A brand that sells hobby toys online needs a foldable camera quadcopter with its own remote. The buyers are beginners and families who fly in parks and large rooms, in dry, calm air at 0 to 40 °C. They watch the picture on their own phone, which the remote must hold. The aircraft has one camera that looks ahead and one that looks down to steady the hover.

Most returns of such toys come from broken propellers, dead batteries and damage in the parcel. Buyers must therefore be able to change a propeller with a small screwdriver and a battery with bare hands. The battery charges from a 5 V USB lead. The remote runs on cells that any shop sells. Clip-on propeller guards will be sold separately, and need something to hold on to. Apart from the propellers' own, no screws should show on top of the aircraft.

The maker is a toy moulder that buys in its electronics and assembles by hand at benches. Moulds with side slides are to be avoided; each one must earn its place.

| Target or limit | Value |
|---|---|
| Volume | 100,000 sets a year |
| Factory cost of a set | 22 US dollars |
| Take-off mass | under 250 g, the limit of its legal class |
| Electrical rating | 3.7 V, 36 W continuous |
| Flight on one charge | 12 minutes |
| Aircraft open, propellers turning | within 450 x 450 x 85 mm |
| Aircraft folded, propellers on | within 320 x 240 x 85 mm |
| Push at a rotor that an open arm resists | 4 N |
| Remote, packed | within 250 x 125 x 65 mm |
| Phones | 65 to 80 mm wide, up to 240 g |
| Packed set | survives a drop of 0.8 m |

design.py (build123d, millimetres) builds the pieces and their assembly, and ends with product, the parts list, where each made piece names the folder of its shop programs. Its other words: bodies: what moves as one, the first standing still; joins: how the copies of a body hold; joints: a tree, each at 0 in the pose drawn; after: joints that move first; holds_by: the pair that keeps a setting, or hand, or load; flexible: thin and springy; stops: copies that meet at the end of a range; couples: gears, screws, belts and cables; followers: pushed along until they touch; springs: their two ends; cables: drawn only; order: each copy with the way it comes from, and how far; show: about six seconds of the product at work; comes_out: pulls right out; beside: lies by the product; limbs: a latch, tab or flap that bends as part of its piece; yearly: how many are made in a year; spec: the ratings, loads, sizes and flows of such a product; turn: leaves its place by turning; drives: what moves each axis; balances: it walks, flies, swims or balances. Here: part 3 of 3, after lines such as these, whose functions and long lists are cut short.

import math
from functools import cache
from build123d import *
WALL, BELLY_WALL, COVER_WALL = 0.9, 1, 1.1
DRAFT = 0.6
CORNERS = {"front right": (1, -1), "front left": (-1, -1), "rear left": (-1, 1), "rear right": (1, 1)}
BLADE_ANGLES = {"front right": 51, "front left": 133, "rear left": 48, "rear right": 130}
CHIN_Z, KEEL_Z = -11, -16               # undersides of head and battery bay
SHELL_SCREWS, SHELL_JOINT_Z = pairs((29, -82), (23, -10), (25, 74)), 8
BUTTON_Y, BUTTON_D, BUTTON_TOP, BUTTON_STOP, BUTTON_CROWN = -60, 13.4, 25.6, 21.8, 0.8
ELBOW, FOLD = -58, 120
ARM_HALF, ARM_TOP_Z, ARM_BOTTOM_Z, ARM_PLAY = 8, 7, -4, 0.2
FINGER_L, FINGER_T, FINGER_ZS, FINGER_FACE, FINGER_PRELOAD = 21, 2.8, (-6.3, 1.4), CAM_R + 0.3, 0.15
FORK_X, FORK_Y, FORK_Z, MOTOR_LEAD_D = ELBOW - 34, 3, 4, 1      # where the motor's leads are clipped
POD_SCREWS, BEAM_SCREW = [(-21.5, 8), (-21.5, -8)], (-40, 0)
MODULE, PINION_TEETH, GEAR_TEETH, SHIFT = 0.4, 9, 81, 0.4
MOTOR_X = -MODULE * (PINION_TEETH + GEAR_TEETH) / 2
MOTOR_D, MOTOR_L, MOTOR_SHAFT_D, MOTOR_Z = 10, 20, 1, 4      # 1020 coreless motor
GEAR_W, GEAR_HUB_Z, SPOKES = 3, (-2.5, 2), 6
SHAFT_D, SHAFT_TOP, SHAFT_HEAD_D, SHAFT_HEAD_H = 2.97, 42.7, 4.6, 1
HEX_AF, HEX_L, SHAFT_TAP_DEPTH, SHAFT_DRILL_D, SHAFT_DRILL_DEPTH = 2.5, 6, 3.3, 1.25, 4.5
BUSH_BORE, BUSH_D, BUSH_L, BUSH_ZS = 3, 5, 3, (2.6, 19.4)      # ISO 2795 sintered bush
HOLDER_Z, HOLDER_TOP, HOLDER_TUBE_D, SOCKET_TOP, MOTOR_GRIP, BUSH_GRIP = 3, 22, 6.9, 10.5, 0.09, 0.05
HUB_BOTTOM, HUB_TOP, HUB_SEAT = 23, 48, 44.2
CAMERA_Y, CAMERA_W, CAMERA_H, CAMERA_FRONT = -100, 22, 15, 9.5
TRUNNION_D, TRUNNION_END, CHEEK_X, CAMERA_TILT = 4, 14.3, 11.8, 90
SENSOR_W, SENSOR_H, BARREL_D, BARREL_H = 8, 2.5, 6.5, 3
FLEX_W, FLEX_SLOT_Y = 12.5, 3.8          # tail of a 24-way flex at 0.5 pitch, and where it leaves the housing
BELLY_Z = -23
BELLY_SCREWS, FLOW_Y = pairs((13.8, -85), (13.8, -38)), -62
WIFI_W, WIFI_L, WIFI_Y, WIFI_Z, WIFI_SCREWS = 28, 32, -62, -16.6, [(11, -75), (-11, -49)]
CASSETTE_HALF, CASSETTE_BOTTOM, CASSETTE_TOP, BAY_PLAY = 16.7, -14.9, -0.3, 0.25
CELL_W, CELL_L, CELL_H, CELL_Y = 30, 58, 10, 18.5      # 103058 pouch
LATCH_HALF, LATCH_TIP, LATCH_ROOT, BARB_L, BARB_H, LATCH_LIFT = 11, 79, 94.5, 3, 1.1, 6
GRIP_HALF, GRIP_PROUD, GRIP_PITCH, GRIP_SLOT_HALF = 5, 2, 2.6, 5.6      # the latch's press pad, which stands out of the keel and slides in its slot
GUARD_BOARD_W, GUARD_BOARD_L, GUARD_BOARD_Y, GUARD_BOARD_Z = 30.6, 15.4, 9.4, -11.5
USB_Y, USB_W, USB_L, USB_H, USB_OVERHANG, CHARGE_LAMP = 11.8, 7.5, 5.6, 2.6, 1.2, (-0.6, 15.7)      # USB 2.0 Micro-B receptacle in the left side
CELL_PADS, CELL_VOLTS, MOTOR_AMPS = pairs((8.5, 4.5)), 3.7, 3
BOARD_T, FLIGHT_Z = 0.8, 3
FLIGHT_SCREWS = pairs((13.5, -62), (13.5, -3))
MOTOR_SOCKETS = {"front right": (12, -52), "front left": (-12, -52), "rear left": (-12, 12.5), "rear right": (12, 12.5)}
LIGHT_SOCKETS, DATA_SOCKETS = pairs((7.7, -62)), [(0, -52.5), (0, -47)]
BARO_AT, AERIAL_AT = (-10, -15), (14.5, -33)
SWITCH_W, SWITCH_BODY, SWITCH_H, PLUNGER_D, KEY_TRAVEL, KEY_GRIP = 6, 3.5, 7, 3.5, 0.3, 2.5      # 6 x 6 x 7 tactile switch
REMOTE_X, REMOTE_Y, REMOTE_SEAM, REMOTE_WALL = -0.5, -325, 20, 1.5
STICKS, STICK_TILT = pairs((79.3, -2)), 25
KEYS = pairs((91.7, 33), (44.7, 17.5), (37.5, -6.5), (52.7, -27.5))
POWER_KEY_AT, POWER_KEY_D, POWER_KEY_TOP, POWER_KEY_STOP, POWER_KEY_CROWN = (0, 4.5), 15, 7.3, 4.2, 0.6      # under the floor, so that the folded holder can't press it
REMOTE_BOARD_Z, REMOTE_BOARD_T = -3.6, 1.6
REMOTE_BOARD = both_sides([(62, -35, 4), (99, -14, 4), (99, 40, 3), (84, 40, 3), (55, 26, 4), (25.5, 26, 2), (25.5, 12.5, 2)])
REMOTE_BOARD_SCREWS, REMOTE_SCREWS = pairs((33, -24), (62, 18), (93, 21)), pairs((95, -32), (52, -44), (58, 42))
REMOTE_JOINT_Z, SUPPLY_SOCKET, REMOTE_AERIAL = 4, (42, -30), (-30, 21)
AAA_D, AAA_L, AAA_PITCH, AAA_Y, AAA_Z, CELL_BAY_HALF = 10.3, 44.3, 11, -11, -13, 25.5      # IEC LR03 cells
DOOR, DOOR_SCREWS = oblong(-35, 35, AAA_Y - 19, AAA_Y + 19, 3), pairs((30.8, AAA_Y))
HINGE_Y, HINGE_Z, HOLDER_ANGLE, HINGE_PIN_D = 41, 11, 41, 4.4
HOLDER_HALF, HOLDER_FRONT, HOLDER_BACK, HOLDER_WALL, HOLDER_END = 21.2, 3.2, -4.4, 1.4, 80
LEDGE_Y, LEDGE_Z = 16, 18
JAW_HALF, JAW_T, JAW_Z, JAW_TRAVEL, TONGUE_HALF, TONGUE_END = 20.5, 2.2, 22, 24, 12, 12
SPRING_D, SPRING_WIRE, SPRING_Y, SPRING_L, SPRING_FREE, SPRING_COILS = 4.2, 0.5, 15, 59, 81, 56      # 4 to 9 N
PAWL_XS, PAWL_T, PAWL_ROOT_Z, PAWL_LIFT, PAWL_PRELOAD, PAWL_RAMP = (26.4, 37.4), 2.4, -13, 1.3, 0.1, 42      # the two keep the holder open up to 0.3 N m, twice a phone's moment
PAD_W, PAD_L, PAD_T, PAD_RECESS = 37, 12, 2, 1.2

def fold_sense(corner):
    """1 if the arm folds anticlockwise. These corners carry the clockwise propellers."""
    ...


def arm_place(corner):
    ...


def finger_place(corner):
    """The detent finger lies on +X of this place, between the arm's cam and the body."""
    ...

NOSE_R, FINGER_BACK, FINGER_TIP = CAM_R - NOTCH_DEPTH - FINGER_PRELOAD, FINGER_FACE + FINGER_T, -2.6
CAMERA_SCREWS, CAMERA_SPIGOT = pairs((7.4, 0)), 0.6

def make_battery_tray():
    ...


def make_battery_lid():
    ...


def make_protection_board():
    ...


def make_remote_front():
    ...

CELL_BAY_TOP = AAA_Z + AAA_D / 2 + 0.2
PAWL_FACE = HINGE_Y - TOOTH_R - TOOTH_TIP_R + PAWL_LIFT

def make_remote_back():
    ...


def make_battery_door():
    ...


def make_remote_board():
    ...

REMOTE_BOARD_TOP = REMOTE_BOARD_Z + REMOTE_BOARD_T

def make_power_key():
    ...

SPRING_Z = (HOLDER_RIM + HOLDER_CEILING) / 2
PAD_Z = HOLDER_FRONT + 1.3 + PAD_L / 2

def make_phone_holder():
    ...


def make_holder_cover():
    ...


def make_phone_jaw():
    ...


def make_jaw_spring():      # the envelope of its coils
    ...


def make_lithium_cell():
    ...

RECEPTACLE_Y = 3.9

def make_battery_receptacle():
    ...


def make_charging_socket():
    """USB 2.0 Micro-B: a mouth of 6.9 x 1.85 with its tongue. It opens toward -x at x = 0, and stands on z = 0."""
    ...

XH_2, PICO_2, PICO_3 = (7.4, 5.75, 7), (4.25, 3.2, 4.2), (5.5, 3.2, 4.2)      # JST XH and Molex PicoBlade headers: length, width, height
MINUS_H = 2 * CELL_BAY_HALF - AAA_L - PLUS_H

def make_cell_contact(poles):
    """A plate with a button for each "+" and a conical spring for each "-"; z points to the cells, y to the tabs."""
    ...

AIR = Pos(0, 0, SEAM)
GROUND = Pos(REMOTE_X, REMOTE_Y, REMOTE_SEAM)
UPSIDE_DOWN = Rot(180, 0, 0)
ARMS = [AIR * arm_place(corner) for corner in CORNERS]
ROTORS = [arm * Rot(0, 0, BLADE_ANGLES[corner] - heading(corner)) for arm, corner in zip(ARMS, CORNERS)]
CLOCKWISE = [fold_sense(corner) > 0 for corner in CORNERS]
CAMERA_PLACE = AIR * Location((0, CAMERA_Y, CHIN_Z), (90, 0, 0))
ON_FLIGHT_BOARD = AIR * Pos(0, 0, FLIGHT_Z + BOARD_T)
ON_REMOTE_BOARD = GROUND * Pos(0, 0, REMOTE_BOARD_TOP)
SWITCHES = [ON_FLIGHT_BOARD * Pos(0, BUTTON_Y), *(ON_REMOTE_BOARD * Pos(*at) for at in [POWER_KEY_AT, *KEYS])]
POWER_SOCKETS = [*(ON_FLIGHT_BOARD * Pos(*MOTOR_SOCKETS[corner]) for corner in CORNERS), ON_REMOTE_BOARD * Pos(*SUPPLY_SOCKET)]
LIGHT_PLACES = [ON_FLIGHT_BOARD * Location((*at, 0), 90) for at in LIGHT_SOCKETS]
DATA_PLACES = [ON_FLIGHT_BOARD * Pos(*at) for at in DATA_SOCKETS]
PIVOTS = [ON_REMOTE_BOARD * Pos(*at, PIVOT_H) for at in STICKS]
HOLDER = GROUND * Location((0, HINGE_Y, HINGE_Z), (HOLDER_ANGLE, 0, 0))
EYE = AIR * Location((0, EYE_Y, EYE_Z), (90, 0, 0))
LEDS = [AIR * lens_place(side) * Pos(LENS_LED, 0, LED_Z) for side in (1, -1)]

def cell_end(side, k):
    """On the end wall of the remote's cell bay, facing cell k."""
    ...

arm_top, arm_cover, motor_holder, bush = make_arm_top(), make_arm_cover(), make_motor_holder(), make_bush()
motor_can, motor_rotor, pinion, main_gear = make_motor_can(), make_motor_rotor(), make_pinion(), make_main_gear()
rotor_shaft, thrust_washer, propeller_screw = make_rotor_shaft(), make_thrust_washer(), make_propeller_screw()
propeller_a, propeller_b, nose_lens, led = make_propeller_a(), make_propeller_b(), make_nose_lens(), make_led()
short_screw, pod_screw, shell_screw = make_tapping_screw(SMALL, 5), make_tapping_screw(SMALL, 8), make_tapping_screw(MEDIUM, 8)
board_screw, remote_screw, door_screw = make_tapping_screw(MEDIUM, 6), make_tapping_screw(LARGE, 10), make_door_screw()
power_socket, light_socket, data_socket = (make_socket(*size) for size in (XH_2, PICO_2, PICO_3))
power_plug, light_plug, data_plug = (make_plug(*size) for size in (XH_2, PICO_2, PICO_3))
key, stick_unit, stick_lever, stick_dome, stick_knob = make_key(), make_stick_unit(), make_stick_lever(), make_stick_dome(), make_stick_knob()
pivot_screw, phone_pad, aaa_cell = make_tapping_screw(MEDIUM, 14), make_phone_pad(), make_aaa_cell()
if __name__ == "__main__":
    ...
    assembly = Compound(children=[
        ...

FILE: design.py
        *[place * power_plug for place in POWER_SOCKETS],  # Power plug
        *[place * light_socket for place in LIGHT_PLACES],  # Light socket
        *[place * light_plug for place in LIGHT_PLACES],  # Light plug
        *[place * data_socket for place in DATA_PLACES],  # Data socket
        *[place * data_plug for place in DATA_PLACES],  # Data plug
        AIR * make_battery_tray(),  # Battery tray-1
        AIR * make_battery_lid(),  # Battery lid-1
        AIR * Pos(0, CELL_Y, CASSETTE_BOTTOM + WALL) * make_lithium_cell(),  # Lithium cell-1
        AIR * Pos(0, 0, GUARD_BOARD_Z) * make_protection_board(),  # Protection board-1
        AIR * Pos(0, RECEPTACLE_Y, GUARD_BOARD_Z + BOARD_T) * make_battery_receptacle(),  # Battery receptacle-1
        AIR * Pos(-GUARD_BOARD_W / 2 - USB_OVERHANG, USB_Y, GUARD_BOARD_Z + BOARD_T) * make_charging_socket(),  # Charging socket-1
        *[arm * arm_top for arm in ARMS],  # Arm top
        *[arm * arm_cover for arm in ARMS],  # Arm cover
        *[arm * motor_holder for arm in ARMS],  # Motor holder
        *[arm * Pos(0, 0, z) * bush for arm in ARMS for z in BUSH_ZS],  # Bush
        *[arm * Pos(MOTOR_X, 0, MOTOR_Z) * motor_can for arm in ARMS],  # Motor
        *[arm * Pos(MOTOR_X, 0, MOTOR_Z) * motor_rotor for arm in ARMS],  # Motor rotor
        *[arm * Pos(MOTOR_X, 0) * pinion for arm in ARMS],  # Pinion
        *[arm * main_gear for arm in ARMS],  # Main gear
        *[arm * Pos(0, 0, GEAR_HUB_Z[1]) * thrust_washer for arm in ARMS],  # Thrust washer
        *[rotor * rotor_shaft for rotor in ROTORS],  # Rotor shaft
        *[rotor * propeller_a for rotor, clockwise in zip(ROTORS, CLOCKWISE) if clockwise],  # Propeller A
        *[rotor * propeller_b for rotor, clockwise in zip(ROTORS, CLOCKWISE) if not clockwise],  # Propeller B
        *[rotor * Pos(0, 0, HUB_SEAT) * propeller_screw for rotor in ROTORS],  # Propeller screw
        *[arm * Pos(*at, HOLDER_Z - 1) * UPSIDE_DOWN * pod_screw for arm in ARMS for at in POD_SCREWS],  # Pod screw
        *[arm * Pos(*BEAM_SCREW, -1.2) * UPSIDE_DOWN * short_screw for arm in ARMS],  # Short screw
        *[ON_FLIGHT_BOARD * Pos(*at) * short_screw for at in FLIGHT_SCREWS],  # Short screw
        *[AIR * Pos(*at, CHIN_Z - 1.2) * UPSIDE_DOWN * short_screw for at in BELLY_SCREWS],  # Short screw
        *[AIR * Pos(*at, WIFI_Z + BOARD_T) * short_screw for at in WIFI_SCREWS],  # Short screw
        *[CAMERA_PLACE * Pos(*at, -CAMERA_SPIGOT - 1.2) * UPSIDE_DOWN * short_screw for at in CAMERA_SCREWS],  # Short screw
        *[AIR * Pos(*at, SHELL_JOINT_Z - 1.2) * UPSIDE_DOWN * shell_screw for at in SHELL_SCREWS],  # Shell screw
        *[arm * Pos(ELBOW, 0, ARM_BOTTOM_Z - 1.9) * UPSIDE_DOWN * pivot_screw for arm in ARMS],  # Pivot screw
        GROUND * make_remote_back(),  # Remote back-1
        GROUND * make_remote_front(),  # Remote front-1
        GROUND * make_battery_door(),  # Battery door-1
        GROUND * Pos(0, 0, REMOTE_BOARD_Z) * make_remote_board(),  # Remote board-1
        GROUND * Pos(*POWER_KEY_AT) * make_power_key(),  # Power key-1
        *[GROUND * Pos(*at) * key for at in KEYS],  # Key
        *[ON_REMOTE_BOARD * Pos(*at) * stick_unit for at in STICKS],  # Stick unit
        *[pivot * stick_lever for pivot in PIVOTS],  # Stick lever
        *[pivot * stick_dome for pivot in PIVOTS],  # Stick dome
        *[pivot * stick_knob for pivot in PIVOTS],  # Stick knob
        HOLDER * make_phone_holder(),  # Phone holder-1
        HOLDER * make_holder_cover(),  # Holder cover-1
        HOLDER * make_phone_jaw(),  # Phone jaw-1
        HOLDER * Location((0, SPRING_Y, SPRING_Z), (-90, 0, 0)) * make_jaw_spring(),  # Jaw spring-1
        HOLDER * Location((0, LEDGE_Y - PAD_RECESS, PAD_Z), (DRAFT - 90, 0, 0)) * phone_pad,  # Phone pad-1
        HOLDER * Location((0, HOLDER_END + 0.15, PAD_Z + 3), (90, 0, 0)) * phone_pad,  # Phone pad-2
        cell_end(-1, -1) * make_cell_contact("+"),  # Plus contact-1
        cell_end(1, 1) * make_cell_contact("-"),  # Minus contact-1
        cell_end(1, -0.5) * make_cell_contact("+-"),  # Right bridge-1
        cell_end(-1, 0.5) * make_cell_contact("-+"),  # Left bridge-1
        *[cell_end(side, k) * Pos(0, 0, MINUS_H) * aaa_cell for side, k in ((1, -1), (-1, 0), (1, 1))],  # AAA cell
        *[ON_REMOTE_BOARD * Pos(*at) * board_screw for at in REMOTE_BOARD_SCREWS],  # Board screw
        *[GROUND * Pos(*at, REMOTE_JOINT_Z - REMOTE_WALL) * UPSIDE_DOWN * remote_screw for at in REMOTE_SCREWS],  # Remote screw
        *[GROUND * Pos(*at, -REMOTE_SEAM) * UPSIDE_DOWN * door_screw for at in DOOR_SCREWS],  # Door screw
    ])


# ---- Product

def at(place, x=0.0, y=0.0, z=0.0):
    return [round(v, 3) for v in (place * Pos(x, y, z)).position]


def way(place, x, y, z):
    return [round(v, 4) for v in ((place * Pos(x, y, z)).position - place.position).normalized()]


def made(name, material, finish, **more):
    return {name: {"folder": name.lower().replace(" ", "_"), "material": material, "finish": finish, **more}}


def each(name, *numbers):
    return [f"{name}-{n}" for n in numbers]


def copies(name, count, first=1):
    return each(name, *range(first, first + count))


def lead(d, colour, *stations):
    """A cable through stations (body, place, point, direction)."""
    return {"d": d, "finish": f"{colour} plastic", "through": [[body, at(place, *point), way(place, *direction)] for body, place, point, direction in stations]}


UP, DOWN, FORE, AFT = (0, 0, 1), (0, 0, -1), (0, -1, 0), (0, 1, 0)
BLACK, GLOSS = "#1c1d20 plastic", "#101012 plastic"
MOTOR = "coreless DC motor 1020, 3.7 V 11 W, 57000 rpm unloaded, 0.25 ohm"
TACT, JOYSTICK = "tactile switch 6 x 6 x 7, 12 V 50 mA, with its spring dome", "joystick unit 16 mm, two 10k potentiometers, spring centred"
NUMBERED = list(enumerate(CORNERS, 1))
PROPELLERS = ["Propeller A-1", "Propeller B-1", "Propeller A-2", "Propeller B-2"]
PUSHED = {"power button": "Power button-1", "power key": "Power key-1", **{f"key {n}": f"Key-{n}" for n in range(1, len(KEYS) + 1)}}
SIDES = list(enumerate(("right", "left"), 1))
PARK_ANGLE = 32      # with all blades parallel at this angle, the arms fold past each other
PARKED = {f"{corner} rotor": (BLADE_ANGLES[corner] - PARK_ANGLE) * fold_sense(corner) % 180 for corner in CORNERS}
GEAR_RATIO = GEAR_TEETH / PINION_TEETH
# N m at 2.7 A; N m and turns a minute at 3 A and 3.2 V, where a rotor lifts 0.98 N and all four 1.6 times the weight. It hovers on 2 A a motor.
MOTOR_RATED, MOTOR_PEAK, MOTOR_RPM, GEAR_EFFICIENCY = 0.0015, 0.0017, 38000, 0.9


def motor_lead(corner, pole, colour):
    """From the motor's tail down the tower, along the arm, round the pivot and through the stub, where a loop gives slack for the fold, to its plug."""
    arm, body, out = AIR * arm_place(corner), f"{corner} arm", -fold_sense(corner)
    (sx, sy), (x, y), v, z = CORNERS[corner], MOTOR_SOCKETS[corner], 1.5 * pole, 3 + 0.6 * pole
    back, can, plug = (-1, 0, 0), MOTOR_X - MOTOR_D / 2, FLIGHT_Z + BOARD_T + XH_2[2] + 1.5
    inside = [((23, 36, 6 + pole), (0, -1, 0.15)), ((x * sx + 1.25 * pole, y + 4, plug + 4), (-0.3, -1, 0))] if sy > 0 else [((22, -49 + pole, 12), (-0.5, 0, 1)), ((x * sx + 1.25 * pole + 3.5, y, plug + 3.5), (-1, 0, 0))]
    return lead(MOTOR_LEAD_D, colour,
                (body, arm, (can + 5.4, v, MOTOR_Z + MOTOR_L), (-0.2, 0, 1)), (body, arm, (can + 2.5, v, MOTOR_Z + MOTOR_L + 2.4), back),
                (body, arm, (can - 0.5, v, MOTOR_Z + MOTOR_L - 0.6), DOWN), (body, arm, (can - 0.5, v, 18), DOWN), (body, arm, (can - 1.45, v, 12), DOWN),
                (body, arm, (can - 1.6, v, 8), DOWN), (body, arm, (can - 5, v, 4.5), back),
                (body, arm, (BEAM_SCREW[0], out * 4.5, z), back), (body, arm, (ELBOW + 6, out * 5, z), back),
                ("frame", arm, (ELBOW - 1, out * 5.6, z), back), ("frame", arm, (ELBOW - 10, out * 9.5, z), back),
                ("frame", arm, (ELBOW - 22, -out * 7, z), back), ("frame", arm, (FORK_X, out * FORK_Y, FORK_Z + 0.6 * pole), back),
                *(("frame", AIR, (sx * p[0], *p[1:]), (sx * d[0], *d[1:])) for p, d in inside),
                ("frame", AIR, (x + sx * 1.25 * pole, y, plug), DOWN))


def light_lead(n, pole, colour):
    side, led, plug = (1, -1)[n], LEDS[n], LIGHT_PLACES[n]
    return lead(0.6, colour, ("frame", led, (1.25 * pole * side, 0, -4), DOWN), ("frame", AIR, (side * (17 + pole), -80, 9), (-side * 0.4, 1, 0.3)),
                ("frame", plug, (0.62 * pole - 3, 0, PICO_2[2] + 4.5), (1, 0, 0)), ("frame", plug, (0.62 * pole, 0, PICO_2[2] + 1.5), DOWN))


def supply_lead(side, k, pole, colour):
    tab, (x, y) = CELL_BAY_TOP + 3.4, SUPPLY_SOCKET
    start, edge, plug = (side * (CELL_BAY_HALF - 0.2), AAA_Y + AAA_PITCH * k, tab - 0.6), REMOTE_BOARD[0][1], REMOTE_BOARD_TOP + XH_2[2] + 1.5
    run = [((side * 29, start[1] - 1, -4.9), (side, -0.5, 0)), ((38.5, -14, -6), FORE)] if side > 0 else [((-18, -27, -4.9), (1, -0.5, 0)), ((10, -31, -6), (1, 0, 0)), ((34, -31, -8), (1, -0.2, 0))]
    return lead(0.9, colour, ("frame", GROUND, start, (1, -0.2, 0)), *(("frame", GROUND, *station) for station in run),
                ("frame", GROUND, (x + 1.25 * pole, edge - 3, -3), UP), ("frame", GROUND, (x + 1.25 * pole, edge - 3, plug), UP),
                ("frame", GROUND, (x + 1.25 * pole, (edge - 3 + y) / 2, plug + 4), AFT), ("frame", GROUND, (x + 1.25 * pole, y, plug), DOWN))


def video_lead(k, colour):
    """From the video board through the chin and round the flight board's edge."""
    (x, y), step, plug = DATA_SOCKETS[1], 1.25 * k, FLIGHT_Z + BOARD_T + PICO_3[2] + 1.5
    return lead(0.6, colour, *(("frame", AIR, *station) for station in (
        ((5.5 + step, WIFI_Y + 13, WIFI_Z + BOARD_T + 4), UP), ((9 + step, y + 2 - k, -5), (1, 0.5, 0.6)), ((19.5, y + 4.5 - k, 3), UP),
        ((13, y + 4.5 - k, 11), (-1, 0, 0.3)), ((x + 4 + step, y + 2.5 - k * 0.8, plug + 4.5), (-1, -0.5, 0)), ((x + step, y, plug), DOWN))))


def sensor_lead(k, colour):
    (x, y), step, plug = DATA_SOCKETS[0], 1.25 * k, FLIGHT_Z + BOARD_T + PICO_3[2] + 1.5
    return lead(0.6, colour, ("frame", EYE, (step, 0, -3), DOWN), *(("frame", AIR, *station) for station in (
        ((step - 2, -82, 11), (-0.15, 1, 0.2)), ((0.7 * k - 5, BUTTON_Y, 16.5), AFT), ((x + step - 1.5, y - 2, plug + 5), (0.6, 0.7, -0.6)), ((x + step, y, plug), DOWN))))


def camera_flexes():
    """Flat cables of both cameras, which are plugged in from above in the open belly cover. The first has a loop for the tilt, which rises through the chin's notch; the second goes round the board's edge."""
    return [lead(0.3, "orange", ("camera", CAMERA_PLACE, (0, 2, CAMERA_FRONT - BARREL_H - SENSOR_H), DOWN), ("camera", CAMERA_PLACE, (0, FLEX_SLOT_Y, -4), DOWN),
                 ("camera", CAMERA_PLACE, (0, FLEX_SLOT_Y, -CAMERA_H / 2), DOWN), ("frame", AIR, (0, -87, 1), (0, 1, 0.4)), ("frame", AIR, (0, -81, -5), DOWN), ("frame", AIR, (0, -80.5, CHIN_Z - 1), DOWN), ("frame", AIR, (0, WIFI_Y - 15, WIFI_Z + 1.4), AFT)),
            lead(0.3, "orange", ("frame", AIR, (-2, FLOW_Y, BELLY_Z + 2 + SENSOR_H), (-1, 0, 0.5)), ("frame", AIR, (-WIFI_W / 2, FLOW_Y, WIFI_Z - 2), (-1, 0, 0)),
                 ("frame", AIR, (-WIFI_W / 2 - 2.5, FLOW_Y, WIFI_Z - 0.3), UP), ("frame", AIR, (1 - WIFI_W / 2, FLOW_Y, WIFI_Z + 1.4), (1, 0, 0)))]


def cell_lead(pad, colour):
    x, y = pad
    return lead(1.6, colour, ("battery", AIR, (x, CELL_Y, -5.5), FORE), ("battery", AIR, (x, y + 5.2, -5.5), FORE), ("battery", AIR, (x, y, GUARD_BOARD_Z + BOARD_T), DOWN))


def aerial(board, pad, sense):
    """A quarter wave of wire at 2.4 GHz, bent to lie over its board."""
    x, y = pad
    return lead(0.8, "grey", ("frame", board, (x, y, 0), UP), ("frame", board, (x, y + sense * 4, 5), (0, sense, 0)), ("frame", board, (x, y + sense * 28, 5), (0, sense, 0)))


def detent(corner):
    """The finger in a stub bends away from the cam, about its root."""
    run, place = -fold_sense(corner), finger_place(corner)
    ends = [at(place, NOSE_R - 0.2, run * (FINGER_TIP - 0.3), FINGER_ZS[0] - 0.2), at(place, FINGER_BACK + 0.3, run * (FINGER_L - 0.3), FINGER_ZS[1] + 0.2)]
    return {"name": f"{corner} detent", "of": "Lower shell-1", "box": [list(map(min, *ends)), list(map(max, *ends))],
            "at": at(AIR * place, FINGER_FACE + FINGER_T / 2, run * (FINGER_L - 0.3), sum(FINGER_ZS) / 2), "axis": [0, 0, run], "range": [0, 3.1]}


def pawl_limb(name, side):
    """A pawl of the phone holder bends toward the user, about the top of its gussets."""
    x0, x1 = sorted(side * x for x in PAWL_XS)
    return {"name": f"{name} pawl", "of": "Remote back-1", "box": [[x0 - 0.5, PAWL_FACE - PAWL_T - 0.5, PAWL_ROOT_Z + 0.2], [x1 + 0.5, PAWL_FACE + 0.5, HINGE_Z + 3]],
            "at": at(GROUND, (x0 + x1) / 2, PAWL_FACE - PAWL_T / 2, PAWL_ROOT_Z + 0.2), "axis": [1, 0, 0], "range": [0, 3.3]}


def arm_steps(n):
    return [{"put": [f"Motor holder-{n}"]},
            {"put": [f"Bush-{2 * n - 1}"], "from": DOWN, "travel": 8}, {"put": [f"Bush-{2 * n}"], "from": UP, "travel": 8},
            {"group": f"motor {n}", "steps": [{"put": [f"Motor-{n}", f"Motor rotor-{n}"]}, {"put": [f"Pinion-{n}"], "from": DOWN, "travel": 8}]},
            {"put": [f"@motor {n}"], "from": UP, "travel": 30},
            {"group": f"spindle {n}", "steps": [{"put": [f"Rotor shaft-{n}"]}, {"put": [f"Main gear-{n}"], "from": UP, "travel": 50}, {"put": [f"Thrust washer-{n}"], "from": UP, "travel": 50}]},
            {"put": [f"@spindle {n}"], "from": DOWN, "travel": 50},
            {"put": [f"Arm top-{n}"], "from": UP, "travel": 55}, {"put": [f"Arm cover-{n}"], "from": DOWN, "travel": 20},
            {"put": [*each("Pod screw", 2 * n - 1, 2 * n), f"Short screw-{n}"], "from": DOWN, "travel": 30}]


product = {
    "name": "Folding camera quadcopter with remote",
    "yearly": 100000,
    "balances": True,
    "pieces": {
        **made("Lower shell", "ABS", BLACK), **made("Top shell", "ABS", BLACK), **made("Belly cover", "ABS", BLACK), **made("Power button", "ABS", GLOSS),
        **made("Nose lens", "PC", "clear"), **made("Camera front", "ABS", GLOSS), **made("Camera back", "ABS", GLOSS),
        **made("Flight board", "FR4", "green plastic"), **made("Foam frame", "foam", "dark grey foam"), **made("Barometer foam", "foam", "dark grey foam"),
        **made("Battery tray", "ABS", BLACK), **made("Battery lid", "ABS", BLACK), **made("Protection board", "FR4", "green plastic"),
        **made("Arm top", "ABS", BLACK), **made("Arm cover", "ABS", BLACK), **made("Motor holder", "PA6-GF30", "white plastic"),

        **made("Pinion", "brass C360", "brass"), **made("Main gear", "acetal (POM)", "white plastic"),
        **made("Rotor shaft", "stainless steel 304", "stainless steel", threads=[{"male": False, "d": 1.6, "pitch": 0.35, "from": [0, 0, SHAFT_TOP], "to": [0, 0, SHAFT_TOP - SHAFT_TAP_DEPTH]}]),
        **made("Propeller A", "PP", BLACK), **made("Propeller B", "PP", BLACK),
        **made("Remote back", "ABS", BLACK), **made("Remote front", "ABS", BLACK), **made("Battery door", "ABS", BLACK),
        **made("Remote board", "FR4", "green plastic"),
        **made("Power key", "ABS", GLOSS), **made("Key", "ABS", GLOSS), **made("Stick dome", "ABS", GLOSS), **made("Stick knob", "ABS", BLACK),
        **made("Phone holder", "ABS", GLOSS), **made("Holder cover", "ABS", GLOSS), **made("Phone jaw", "ABS", BLACK),
        **made("Jaw spring", "stainless steel 304", "stainless steel"), **made("Phone pad", "foam", "#2a2a2a foam"),
        "Nose LED": {"bought": "LED 3", "finish": "clear"},
        "Obstacle sensor": {"bought": "infrared obstacle sensor, 6 mm barrel, 3 to 5 V 0.05 W", "finish": GLOSS, "material": "PC", "grams": 0.4},
        "Camera module": {"bought": "720p camera module 8 x 8 with flex, 2.8 V 0.15 W", "finish": GLOSS, "material": "PC", "grams": 0.5},
        "Friction ring": {"bought": "ORING 4x1"},
        "Video board": {"bought": "Wi-Fi video board for two cameras, 3.7 V 1 W", "finish": "blue plastic", "material": "FR4", "grams": 3},
        "Contact block": {"bought": "blade battery connector, 4 pins at 2.5, 12 A a pin", "finish": "black plastic", "material": "PA6", "grams": 0.9},
        "Battery receptacle": {"bought": "blade connector socket with lead-in, 4 pins at 2.5, 12 A a pin", "finish": "black plastic", "material": "PA6", "grams": 0.8},
        "Charging socket": {"bought": "USB Micro-B socket, 5 V 1.8 A", "finish": "nickel", "material": "stainless steel 304", "grams": 0.25},
        "Lithium cell": {"bought": "lithium polymer pouch cell 103058, 3.7 V 1800 mAh 15C", "finish": "aluminium", "grams": 34},
        "Switch": {"bought": TACT, "finish": "black plastic", "material": "PA6", "grams": 0.25},
        "Switch plunger": {"bought": TACT, "finish": "black plastic", "material": "PA6", "grams": 0.05},
        **{f"{use} {part}": {"bought": f"{family} {kind}", "finish": "white plastic", "material": "PA6", "grams": grams}
           for use, family, grams in (("Power", "JST XH 2-pin 3 A", 0.2), ("Light", "PicoBlade 2-pin 1 A", 0.05), ("Data", "PicoBlade 3-pin 1 A", 0.06))
           for part, kind in (("socket", "header socket"), ("plug", "plug"))},
        "Bush": {"bought": "oil-filled sintered bronze bush ISO 2795, 3 x 5 x 3", "finish": "bronze", "material": "sintered bronze", "grams": 0.25},
        "Motor": {"bought": MOTOR, "finish": "nickel", "material": "steel DC01", "grams": 7.3},
        "Motor rotor": {"bought": MOTOR, "finish": "steel", "material": "stainless steel 420", "grams": 0.15},
        "Thrust washer": {"bought": "ISO7089 M3"},
        "Propeller screw": {"bought": "ISO7045 M1.6x4"},
        "Pod screw": {"bought": "TAPPING 1.7x8"}, "Short screw": {"bought": "TAPPING 1.7x5"}, "Shell screw": {"bought": "TAPPING 2x8"}, "Pivot screw": {"bought": "TAPPING 2x14"},
        "Board screw": {"bought": "TAPPING 2x6"}, "Remote screw": {"bought": "TAPPING 2.6x10"},
        "Door screw": {"bought": "countersunk tapping screw 2 x 6, cross recess", "finish": "zinc steel", "material": "steel", "grams": 0.15,
                       "threads": [{"male": True, "d": 2, "pitch": -0.9, "from": [0, 0, -1.1], "to": [0, 0, -6]}]},
        "Stick unit": {"bought": JOYSTICK, "finish": "zinc steel", "material": "steel DC01", "grams": 4},
        "Stick lever": {"bought": JOYSTICK, "finish": "black plastic", "material": "acetal (POM)", "grams": 0.6},
        **{name: {"bought": f"AAA battery contact, {kind}", "finish": "nickel", "material": "spring steel", "grams": grams, "flexible": True}
           for name, kind, grams in (("Plus contact", "button with solder tab", 0.4), ("Minus contact", "coil spring with solder tab", 0.5),
                                     ("Right bridge", "button and coil spring, right", 0.9), ("Left bridge", "button and coil spring, left", 0.9))},
        "AAA cell": {"bought": "CELL AAA"},
    },
    "bodies": {
        "frame": ["Lower shell-1", "Top shell-1"],
        **{f"{corner} arm": [f"Arm top-{n}", f"Arm cover-{n}", f"Motor holder-{n}", f"Motor-{n}", f"Short screw-{n}", *each("Bush", 2 * n - 1, 2 * n), *each("Pod screw", 2 * n - 1, 2 * n)] for n, corner in NUMBERED},
        **{f"{corner} rotor": [f"Rotor shaft-{n}", f"Main gear-{n}", f"Thrust washer-{n}", PROPELLERS[n - 1], f"Propeller screw-{n}"] for n, corner in NUMBERED},
        **{f"{corner} motor": [f"Motor rotor-{n}", f"Pinion-{n}"] for n, corner in NUMBERED},
        "camera": ["Camera front-1", "Camera back-1", "Camera module-1", *copies("Friction ring", 2), *copies("Short screw", 2, 15)],
        "battery": ["Battery tray-1", "Battery lid-1", "Lithium cell-1", "Protection board-1", "Battery receptacle-1", "Charging socket-1"],
        **{name: [cap, f"Switch plunger-{n}"] for n, (name, cap) in enumerate(PUSHED.items(), 1)},
        **{f"{side} stick": [f"Stick lever-{n}", f"Stick dome-{n}", f"Stick knob-{n}"] for n, side in SIDES},
        "holder": ["Phone holder-1", "Holder cover-1", "Phone pad-1", "Jaw spring-1"],
        "jaw": ["Phone jaw-1", "Phone pad-2"],
    },
    "joins": [
        *(join for n, _ in NUMBERED for join in (
            [f"Bush-{2 * n - 1}", f"Motor holder-{n}", "press"], [f"Bush-{2 * n}", f"Motor holder-{n}", "press"], [f"Motor-{n}", f"Motor holder-{n}", "press"],
            [f"Main gear-{n}", f"Rotor shaft-{n}", "press"],
            [f"Pinion-{n}", f"Motor rotor-{n}", "glue"], [f"Propeller screw-{n}", f"Rotor shaft-{n}", "glue"])),      # retaining compound; weak thread locker
        *([f"Nose LED-{n}", f"Nose lens-{n}", "glue"] for n in (1, 2)), ["Obstacle sensor-1", "Lower shell-1", "glue"],
        ["Camera module-1", "Camera front-1", "glue"], ["Camera module-2", "Belly cover-1", "glue"],
        ["Foam frame-1", "Flight board-1", "glue"], ["Barometer foam-1", "Foam frame-1", "glue"],      # foams, pads and cell are self-adhesive or taped
        *([part, "Flight board-1", "solder"] for part in ["Contact block-1", "Switch-1", *copies("Power socket", 4), *copies("Light socket", 2), *copies("Data socket", 2)]),
        # The plugs hold by their friction locks, and pull out by hand
        *([f"{use} plug-{n}", f"{use} socket-{n}", "press"] for use, count in (("Power", 5), ("Light", 2), ("Data", 2)) for n in range(1, count + 1)),
        *([part, "Protection board-1", "solder"] for part in ("Battery receptacle-1", "Charging socket-1")), ["Protection board-1", "Battery tray-1", "glue"],
        ["Lithium cell-1", "Battery tray-1", "glue"], ["Battery lid-1", "Battery tray-1", "weld"],
        *([cap, f"Switch plunger-{n}", "rests"] for n, cap in enumerate(PUSHED.values(), 1)),      # loose on the plunger, and captive under its shell by the flange
        *([part, "Remote board-1", "solder"] for part in [*copies("Switch", 9, 2), *copies("Stick unit", 2), "Power socket-5"]),
        *([f"Stick dome-{n}", f"Stick lever-{n}", "press"] for n, _ in SIDES), *([f"Stick knob-{n}", f"Stick dome-{n}", "glue"] for n, _ in SIDES),
        ["Holder cover-1", "Phone holder-1", "weld"], ["Phone pad-1", "Phone holder-1", "glue"], ["Phone pad-2", "Phone jaw-1", "glue"],
        *([f"{name}-1", "Remote back-1", "snap"] for name in ("Plus contact", "Minus contact", "Right bridge", "Left bridge")),
    ],
    "joints": [
        *({"name": f"{corner} fold", "type": "hinge", "on": "frame", "moves": f"{corner} arm", "at": at(ARMS[n - 1], ELBOW), "axis": [0, 0, fold_sense(corner)],
           "range": [0, FOLD], "holds_by": [f"{corner} detent", f"Arm cover-{n}"]} for n, corner in NUMBERED),
        *({"name": f"{corner} rotor", "type": "hinge", "on": f"{corner} arm", "moves": f"{corner} rotor", "at": at(ARMS[n - 1], z=12), "axis": [0, 0, -fold_sense(corner)]} for n, corner in NUMBERED),
        *({"name": f"{corner} motor", "type": "hinge", "on": f"{corner} arm", "moves": f"{corner} motor", "at": at(ARMS[n - 1], MOTOR_X, z=12), "axis": [0, 0, -fold_sense(corner)]} for n, corner in NUMBERED),
        {"name": "camera tilt", "type": "hinge", "on": "frame", "moves": "camera", "at": at(CAMERA_PLACE), "axis": [1, 0, 0], "range": [0, CAMERA_TILT], "holds_by": ["Friction ring-1", "Belly cover-1"]},
        {"name": "battery", "type": "slide", "on": "frame", "moves": "battery", "at": at(AIR, 0, 45, -8), "axis": AFT, "range": [0, 100], "comes_out": True,
         "after": {"battery latch": LATCH_LIFT}, "holds_by": ["battery latch", "Lower shell-1"]},
        *({"name": name, "type": "slide", "on": "frame", "moves": name, "at": at(SWITCHES[n - 1], z=3), "axis": DOWN, "range": [0, KEY_TRAVEL],
           "holds_by": [f"Switch-{n}", f"Switch plunger-{n}"]} for n, name in enumerate(PUSHED, 1)),
        # Each stick has two gimbal axes, and doesn't turn about its lever
        *({"name": f"{side} stick", "type": "ball", "on": "frame", "moves": f"{side} stick", "at": at(PIVOTS[n - 1]), "axis": UP,
           "range": [-STICK_TILT, STICK_TILT], "holds_by": [f"Stick unit-{n}", f"Stick lever-{n}"]} for n, side in SIDES),
        {"name": "holder", "type": "hinge", "on": "frame", "moves": "holder", "at": at(HOLDER), "axis": [1, 0, 0], "range": [0, 180 - HOLDER_ANGLE], "holds_by": ["right pawl", "Phone holder-1"]},
        {"name": "jaw", "type": "slide", "on": "holder", "moves": "jaw", "at": at(HOLDER, y=60), "axis": way(HOLDER, *AFT), "range": [0, JAW_TRAVEL]},
    ],
    "stops": [
        *({"joint": f"{corner} fold", "at": angle, "between": [f"Arm top-{n}", "Top shell-1"]} for n, corner in NUMBERED for angle in (0, FOLD)),
        {"joint": "camera tilt", "at": 0, "between": ["Camera front-1", "Lower shell-1"]}, {"joint": "camera tilt", "at": CAMERA_TILT, "between": ["Camera front-1", "Belly cover-1"]},
        {"joint": "battery", "at": 0, "between": ["Battery tray-1", "Lower shell-1"]},
        {"joint": "holder", "at": 0, "between": ["Holder cover-1", "Remote front-1"]},
        *({"joint": "jaw", "at": end, "between": ["Phone jaw-1", "Phone holder-1"]} for end in (0, JAW_TRAVEL)),
    ],
    "couples": [{"follows": f"{corner} motor", "drive": f"{corner} rotor", "ratio": -GEAR_RATIO, "between": [f"Pinion-{n}", f"Main gear-{n}"]} for n, corner in NUMBERED],
    "drives": [{"joint": f"{corner} rotor", "by": [f"Motor-{n}", f"Motor rotor-{n}"], "rated": round(MOTOR_RATED * GEAR_RATIO * GEAR_EFFICIENCY, 4),
                "peak": round(MOTOR_PEAK * GEAR_RATIO * GEAR_EFFICIENCY, 4), "speed": MOTOR_RPM * 6 / GEAR_RATIO} for n, corner in NUMBERED],
    "limbs": [
        {"name": "battery latch", "of": "Battery tray-1", "box": [[-LATCH_HALF - 0.4, LATCH_TIP - 0.4, KEEL_Z - GRIP_PROUD - 0.5], [LATCH_HALF + 0.4, LATCH_ROOT - 0.5, CASSETTE_BOTTOM + 2]],
         "at": at(AIR, 0, LATCH_ROOT - 0.5, CASSETTE_BOTTOM + WALL / 2), "axis": [-1, 0, 0], "range": [0, LATCH_LIFT]},
        *(detent(corner) for corner in CORNERS), *(pawl_limb(name, side) for (_, name), side in zip(SIDES, (1, -1))),
    ],
    "followers": [{"joint": f"{corner} detent", "between": [f"{corner} detent", f"Arm cover-{n}"], "toward": -1} for n, corner in NUMBERED]
                 + [{"joint": f"{side} pawl", "between": [f"{side} pawl", "Phone holder-1"], "toward": -1} for _, side in SIDES],
    "springs": [{"copy": "Jaw spring-1", "from": ["jaw", at(HOLDER, 0, SPRING_Y, SPRING_Z)], "to": ["holder", at(HOLDER, 0, SPRING_Y + SPRING_L, SPRING_Z)]}],
    "beside": ["Remote back-1"],      # the remote is a unit of its own, though its fixed pieces count to the frame
    # The aircraft's mass, under the 250 g of its class, and the remote's with its cells are estimates.
    "spec": {"grams": 460, "volts": CELL_VOLTS, "watts": 36, "run_hours": 0.2},
    # Battery: 5 V and 0.5 A from any USB lead at its Micro-B socket, through a 4.2 V charger with thermistor and lamp on the protection board. The bay covers the socket.
    # Aircraft: one lithium cell, 3.7 V and 12.4 A at most, through the protection board (it trips at about 25 A) and two blades a pole (24 A) to the flight board.
    #   3.7 V: behind one common 35 A high-side switch, four motors, each on a 35 A low-side switch with a 3 A diode and a shunt, by two leads of 24 AWG to a JST XH plug (3 A).
    #          The controller reads each shunt, shortens the pulses at 3 A, and stops all motors if one stays at that limit on short pulses, as a blocked one does;
    #          two nose LEDs of 12 mA on one switch; on a high-side switch, by three leads each, the obstacle sensor and
    #          the video board (0.3 A), which feeds both cameras by their flexes.
    #   3.0 V, 0.1 A from a regulator: controller, gyro, barometer and radio.
    #   The power button, the remote's stop key and a lost radio link make the controller open all four motor switches and the common one,
    #   which a resistor holds open while the controller has no power.
    # Remote: three AAA cells, 4.5 V and 0.06 A, by two leads to its board and a 0.2 A fuse; 3.0 V from a regulator for controller, radio, sticks, keys and lamps.
    "cables": [
        *(motor_lead(corner, pole, colour) for corner in CORNERS for pole, colour in zip((-CORNERS[corner][0], CORNERS[corner][0]), ("white", "black") if fold_sense(corner) > 0 else ("red", "blue"))),
        *(light_lead(n, pole, colour) for n in (0, 1) for pole, colour in ((-1, "red"), (1, "white"))),
        *(run(k, colour) for run in (video_lead, sensor_lead) for k, colour in ((-1, "red"), (0, "yellow"), (1, "black"))), *camera_flexes(),
        *(cell_lead(pad, colour) for pad, colour in zip(CELL_PADS, ("black", "red"))),
        supply_lead(-1, -1, -1, "red"), supply_lead(1, 1, 1, "black"), aerial(ON_FLIGHT_BOARD, AERIAL_AT, 1), aerial(ON_REMOTE_BOARD, REMOTE_AERIAL, -1),
    ],
    "order": [
        {"put": ["Lower shell-1"]},
        {"group": "camera", "steps": [
            {"put": ["Camera front-1"]}, {"put": ["Camera module-1"], "from": AFT, "travel": 15}, {"put": ["Camera back-1"], "from": AFT, "travel": 10},
            {"put": copies("Short screw", 2, 15), "from": AFT, "travel": 15},
            {"put": ["Friction ring-1"], "from": [1, 0, 0], "travel": 6}, {"put": ["Friction ring-2"], "from": [-1, 0, 0], "travel": 6}]},
        {"group": "belly", "steps": [
            {"put": ["Belly cover-1"]}, {"put": ["Camera module-2"], "from": UP, "travel": 20}, {"put": ["Video board-1"], "from": UP, "travel": 15},
            {"put": copies("Short screw", 2, 13), "from": UP, "travel": 15}, {"put": ["@camera"], "from": UP, "travel": 20}]},
        {"put": ["@belly"], "from": DOWN, "travel": 25}, {"put": copies("Short screw", 4, 9), "from": DOWN, "travel": 20},
        {"group": "flight board", "steps": [
            {"put": ["Flight board-1"]}, {"put": ["Contact block-1"], "from": DOWN, "travel": 10}, {"put": ["Switch-1", "Switch plunger-1"], "from": UP, "travel": 10},
            {"put": [*copies("Power socket", 4), *copies("Light socket", 2), *copies("Data socket", 2), "Foam frame-1"], "from": UP, "travel": 10},
            {"put": ["Barometer foam-1"], "from": UP, "travel": 10}]},
        {"put": ["@flight board"], "from": UP, "travel": 30}, {"put": copies("Short screw", 4, 5), "from": UP, "travel": 20},
        *(step for n in (1, 2) for step in (
            {"group": f"light {n}", "steps": [{"put": [f"Nose lens-{n}"]}, {"put": [f"Nose LED-{n}"], "from": way(LEDS[n - 1], *DOWN), "travel": 10}]},
            {"put": [f"@light {n}"], "from": UP, "travel": 20})),
        {"put": ["Obstacle sensor-1"], "from": UP, "travel": 10},
        *(step for n, _ in NUMBERED for step in ({"group": f"arm {n}", "steps": arm_steps(n)}, {"put": [f"@arm {n}"], "from": UP, "travel": 40})),
        {"put": [*copies("Power plug", 4), *copies("Light plug", 2), *copies("Data plug", 2)], "from": UP, "travel": 15},
        {"put": ["Power button-1"], "from": UP, "travel": 15},
        {"put": ["Top shell-1"], "from": UP, "travel": 60}, {"put": [*copies("Shell screw", 6), *copies("Pivot screw", 4)], "from": DOWN, "travel": 40},
        {"put": PROPELLERS, "from": UP, "travel": 25}, {"put": copies("Propeller screw", 4), "from": UP, "travel": 12},
        {"group": "battery", "steps": [
            {"put": ["Battery tray-1"]},
            {"group": "protection", "steps": [{"put": ["Protection board-1"]}, {"put": ["Battery receptacle-1", "Charging socket-1"], "from": UP, "travel": 10}]},
            {"put": ["@protection"], "from": UP, "travel": 15}, {"put": ["Lithium cell-1"], "from": UP, "travel": 18}, {"put": ["Battery lid-1"], "from": UP, "travel": 8}]},
        {"put": ["@battery"], "from": AFT, "travel": 105},
        {"group": "remote", "steps": [
            {"put": ["Remote back-1"]}, {"put": ["Plus contact-1", "Minus contact-1", "Right bridge-1", "Left bridge-1"], "from": DOWN, "travel": 20},
            {"group": "remote board", "steps": [
                {"put": ["Remote board-1"]}, *({"put": [f"Switch-{n}", f"Switch plunger-{n}"], "from": UP, "travel": 10} for n in range(2, 11)),
                *({"put": [f"Stick unit-{n}", f"Stick lever-{n}"], "from": UP, "travel": 10} for n, _ in SIDES), {"put": ["Power socket-5"], "from": UP, "travel": 10}]},
            {"put": ["@remote board"], "from": UP, "travel": 25}, {"put": [*copies("Board screw", 6), "Power plug-5"], "from": UP, "travel": 15},
            {"put": ["Power key-1", *copies("Key", 8), *copies("Stick dome", 2)], "from": UP, "travel": 20},
            {"group": "face", "steps": [
                {"put": ["Remote front-1"]},
                {"group": "holder", "steps": [
                    {"put": ["Phone holder-1"]}, {"put": ["Phone pad-1"], "from": way(HOLDER, *AFT), "travel": 8},
                    {"group": "jaw", "steps": [{"put": ["Phone jaw-1"]}, {"put": ["Phone pad-2"], "from": way(HOLDER, *FORE), "travel": 8}]},
                    {"put": ["@jaw"], "from": way(HOLDER, *DOWN), "travel": 30},
                    {"put": ["Jaw spring-1"], "from": way(HOLDER, *DOWN), "travel": 10}, {"put": ["Holder cover-1"], "from": way(HOLDER, *DOWN), "travel": 8}]},
                # It goes upright through the window, jaw first, until its pins lie in their seats, and is then swung open
                {"put": ["@holder"], "turn": {"at": at(HOLDER), "axis": [1, 0, 0], "angle": 90 - HOLDER_ANGLE}, "from": DOWN, "travel": 100}]},
            {"put": ["@face"], "from": UP, "travel": 45}, {"put": copies("Remote screw", 6), "from": DOWN, "travel": 40},
            {"put": copies("Stick knob", 2), "from": UP, "travel": 12}, {"put": copies("AAA cell", 3), "from": DOWN, "travel": 18},
            {"put": ["Battery door-1"], "from": DOWN, "travel": 8}, {"put": copies("Door screw", 2), "from": DOWN, "travel": 10}]},
        {"put": ["@remote"], "from": UP, "travel": 60},      # it is packed beside the aircraft
    ],
    "show": [
        {"move": PARKED, "seconds": 0.3},
        {"move": {**{f"{corner} fold": FOLD for corner in CORNERS}, **{rotor: angle + FOLD for rotor, angle in PARKED.items()}, "holder": 180 - HOLDER_ANGLE}, "seconds": 1.1},
        {"move": {**{f"{corner} fold": 0 for corner in CORNERS}, **PARKED, "holder": 0}, "seconds": 1.1},
        {"move": {"power button": KEY_TRAVEL, "power key": KEY_TRAVEL, "camera tilt": CAMERA_TILT, "jaw": JAW_TRAVEL}, "seconds": 0.6},
        {"light": True, "seconds": 0.1},
        {"move": {**{rotor: 1080 for rotor in PARKED}, "power button": 0, "power key": 0, "left stick.tilt": -20, "camera tilt": 45}, "seconds": 1.5, "steady": True},
        {"move": {**{rotor: 2520 for rotor in PARKED}, "left stick.tilt": 0, "right stick.lean": 20, "camera tilt": 0}, "seconds": 1.5, "steady": True},
    ],
}
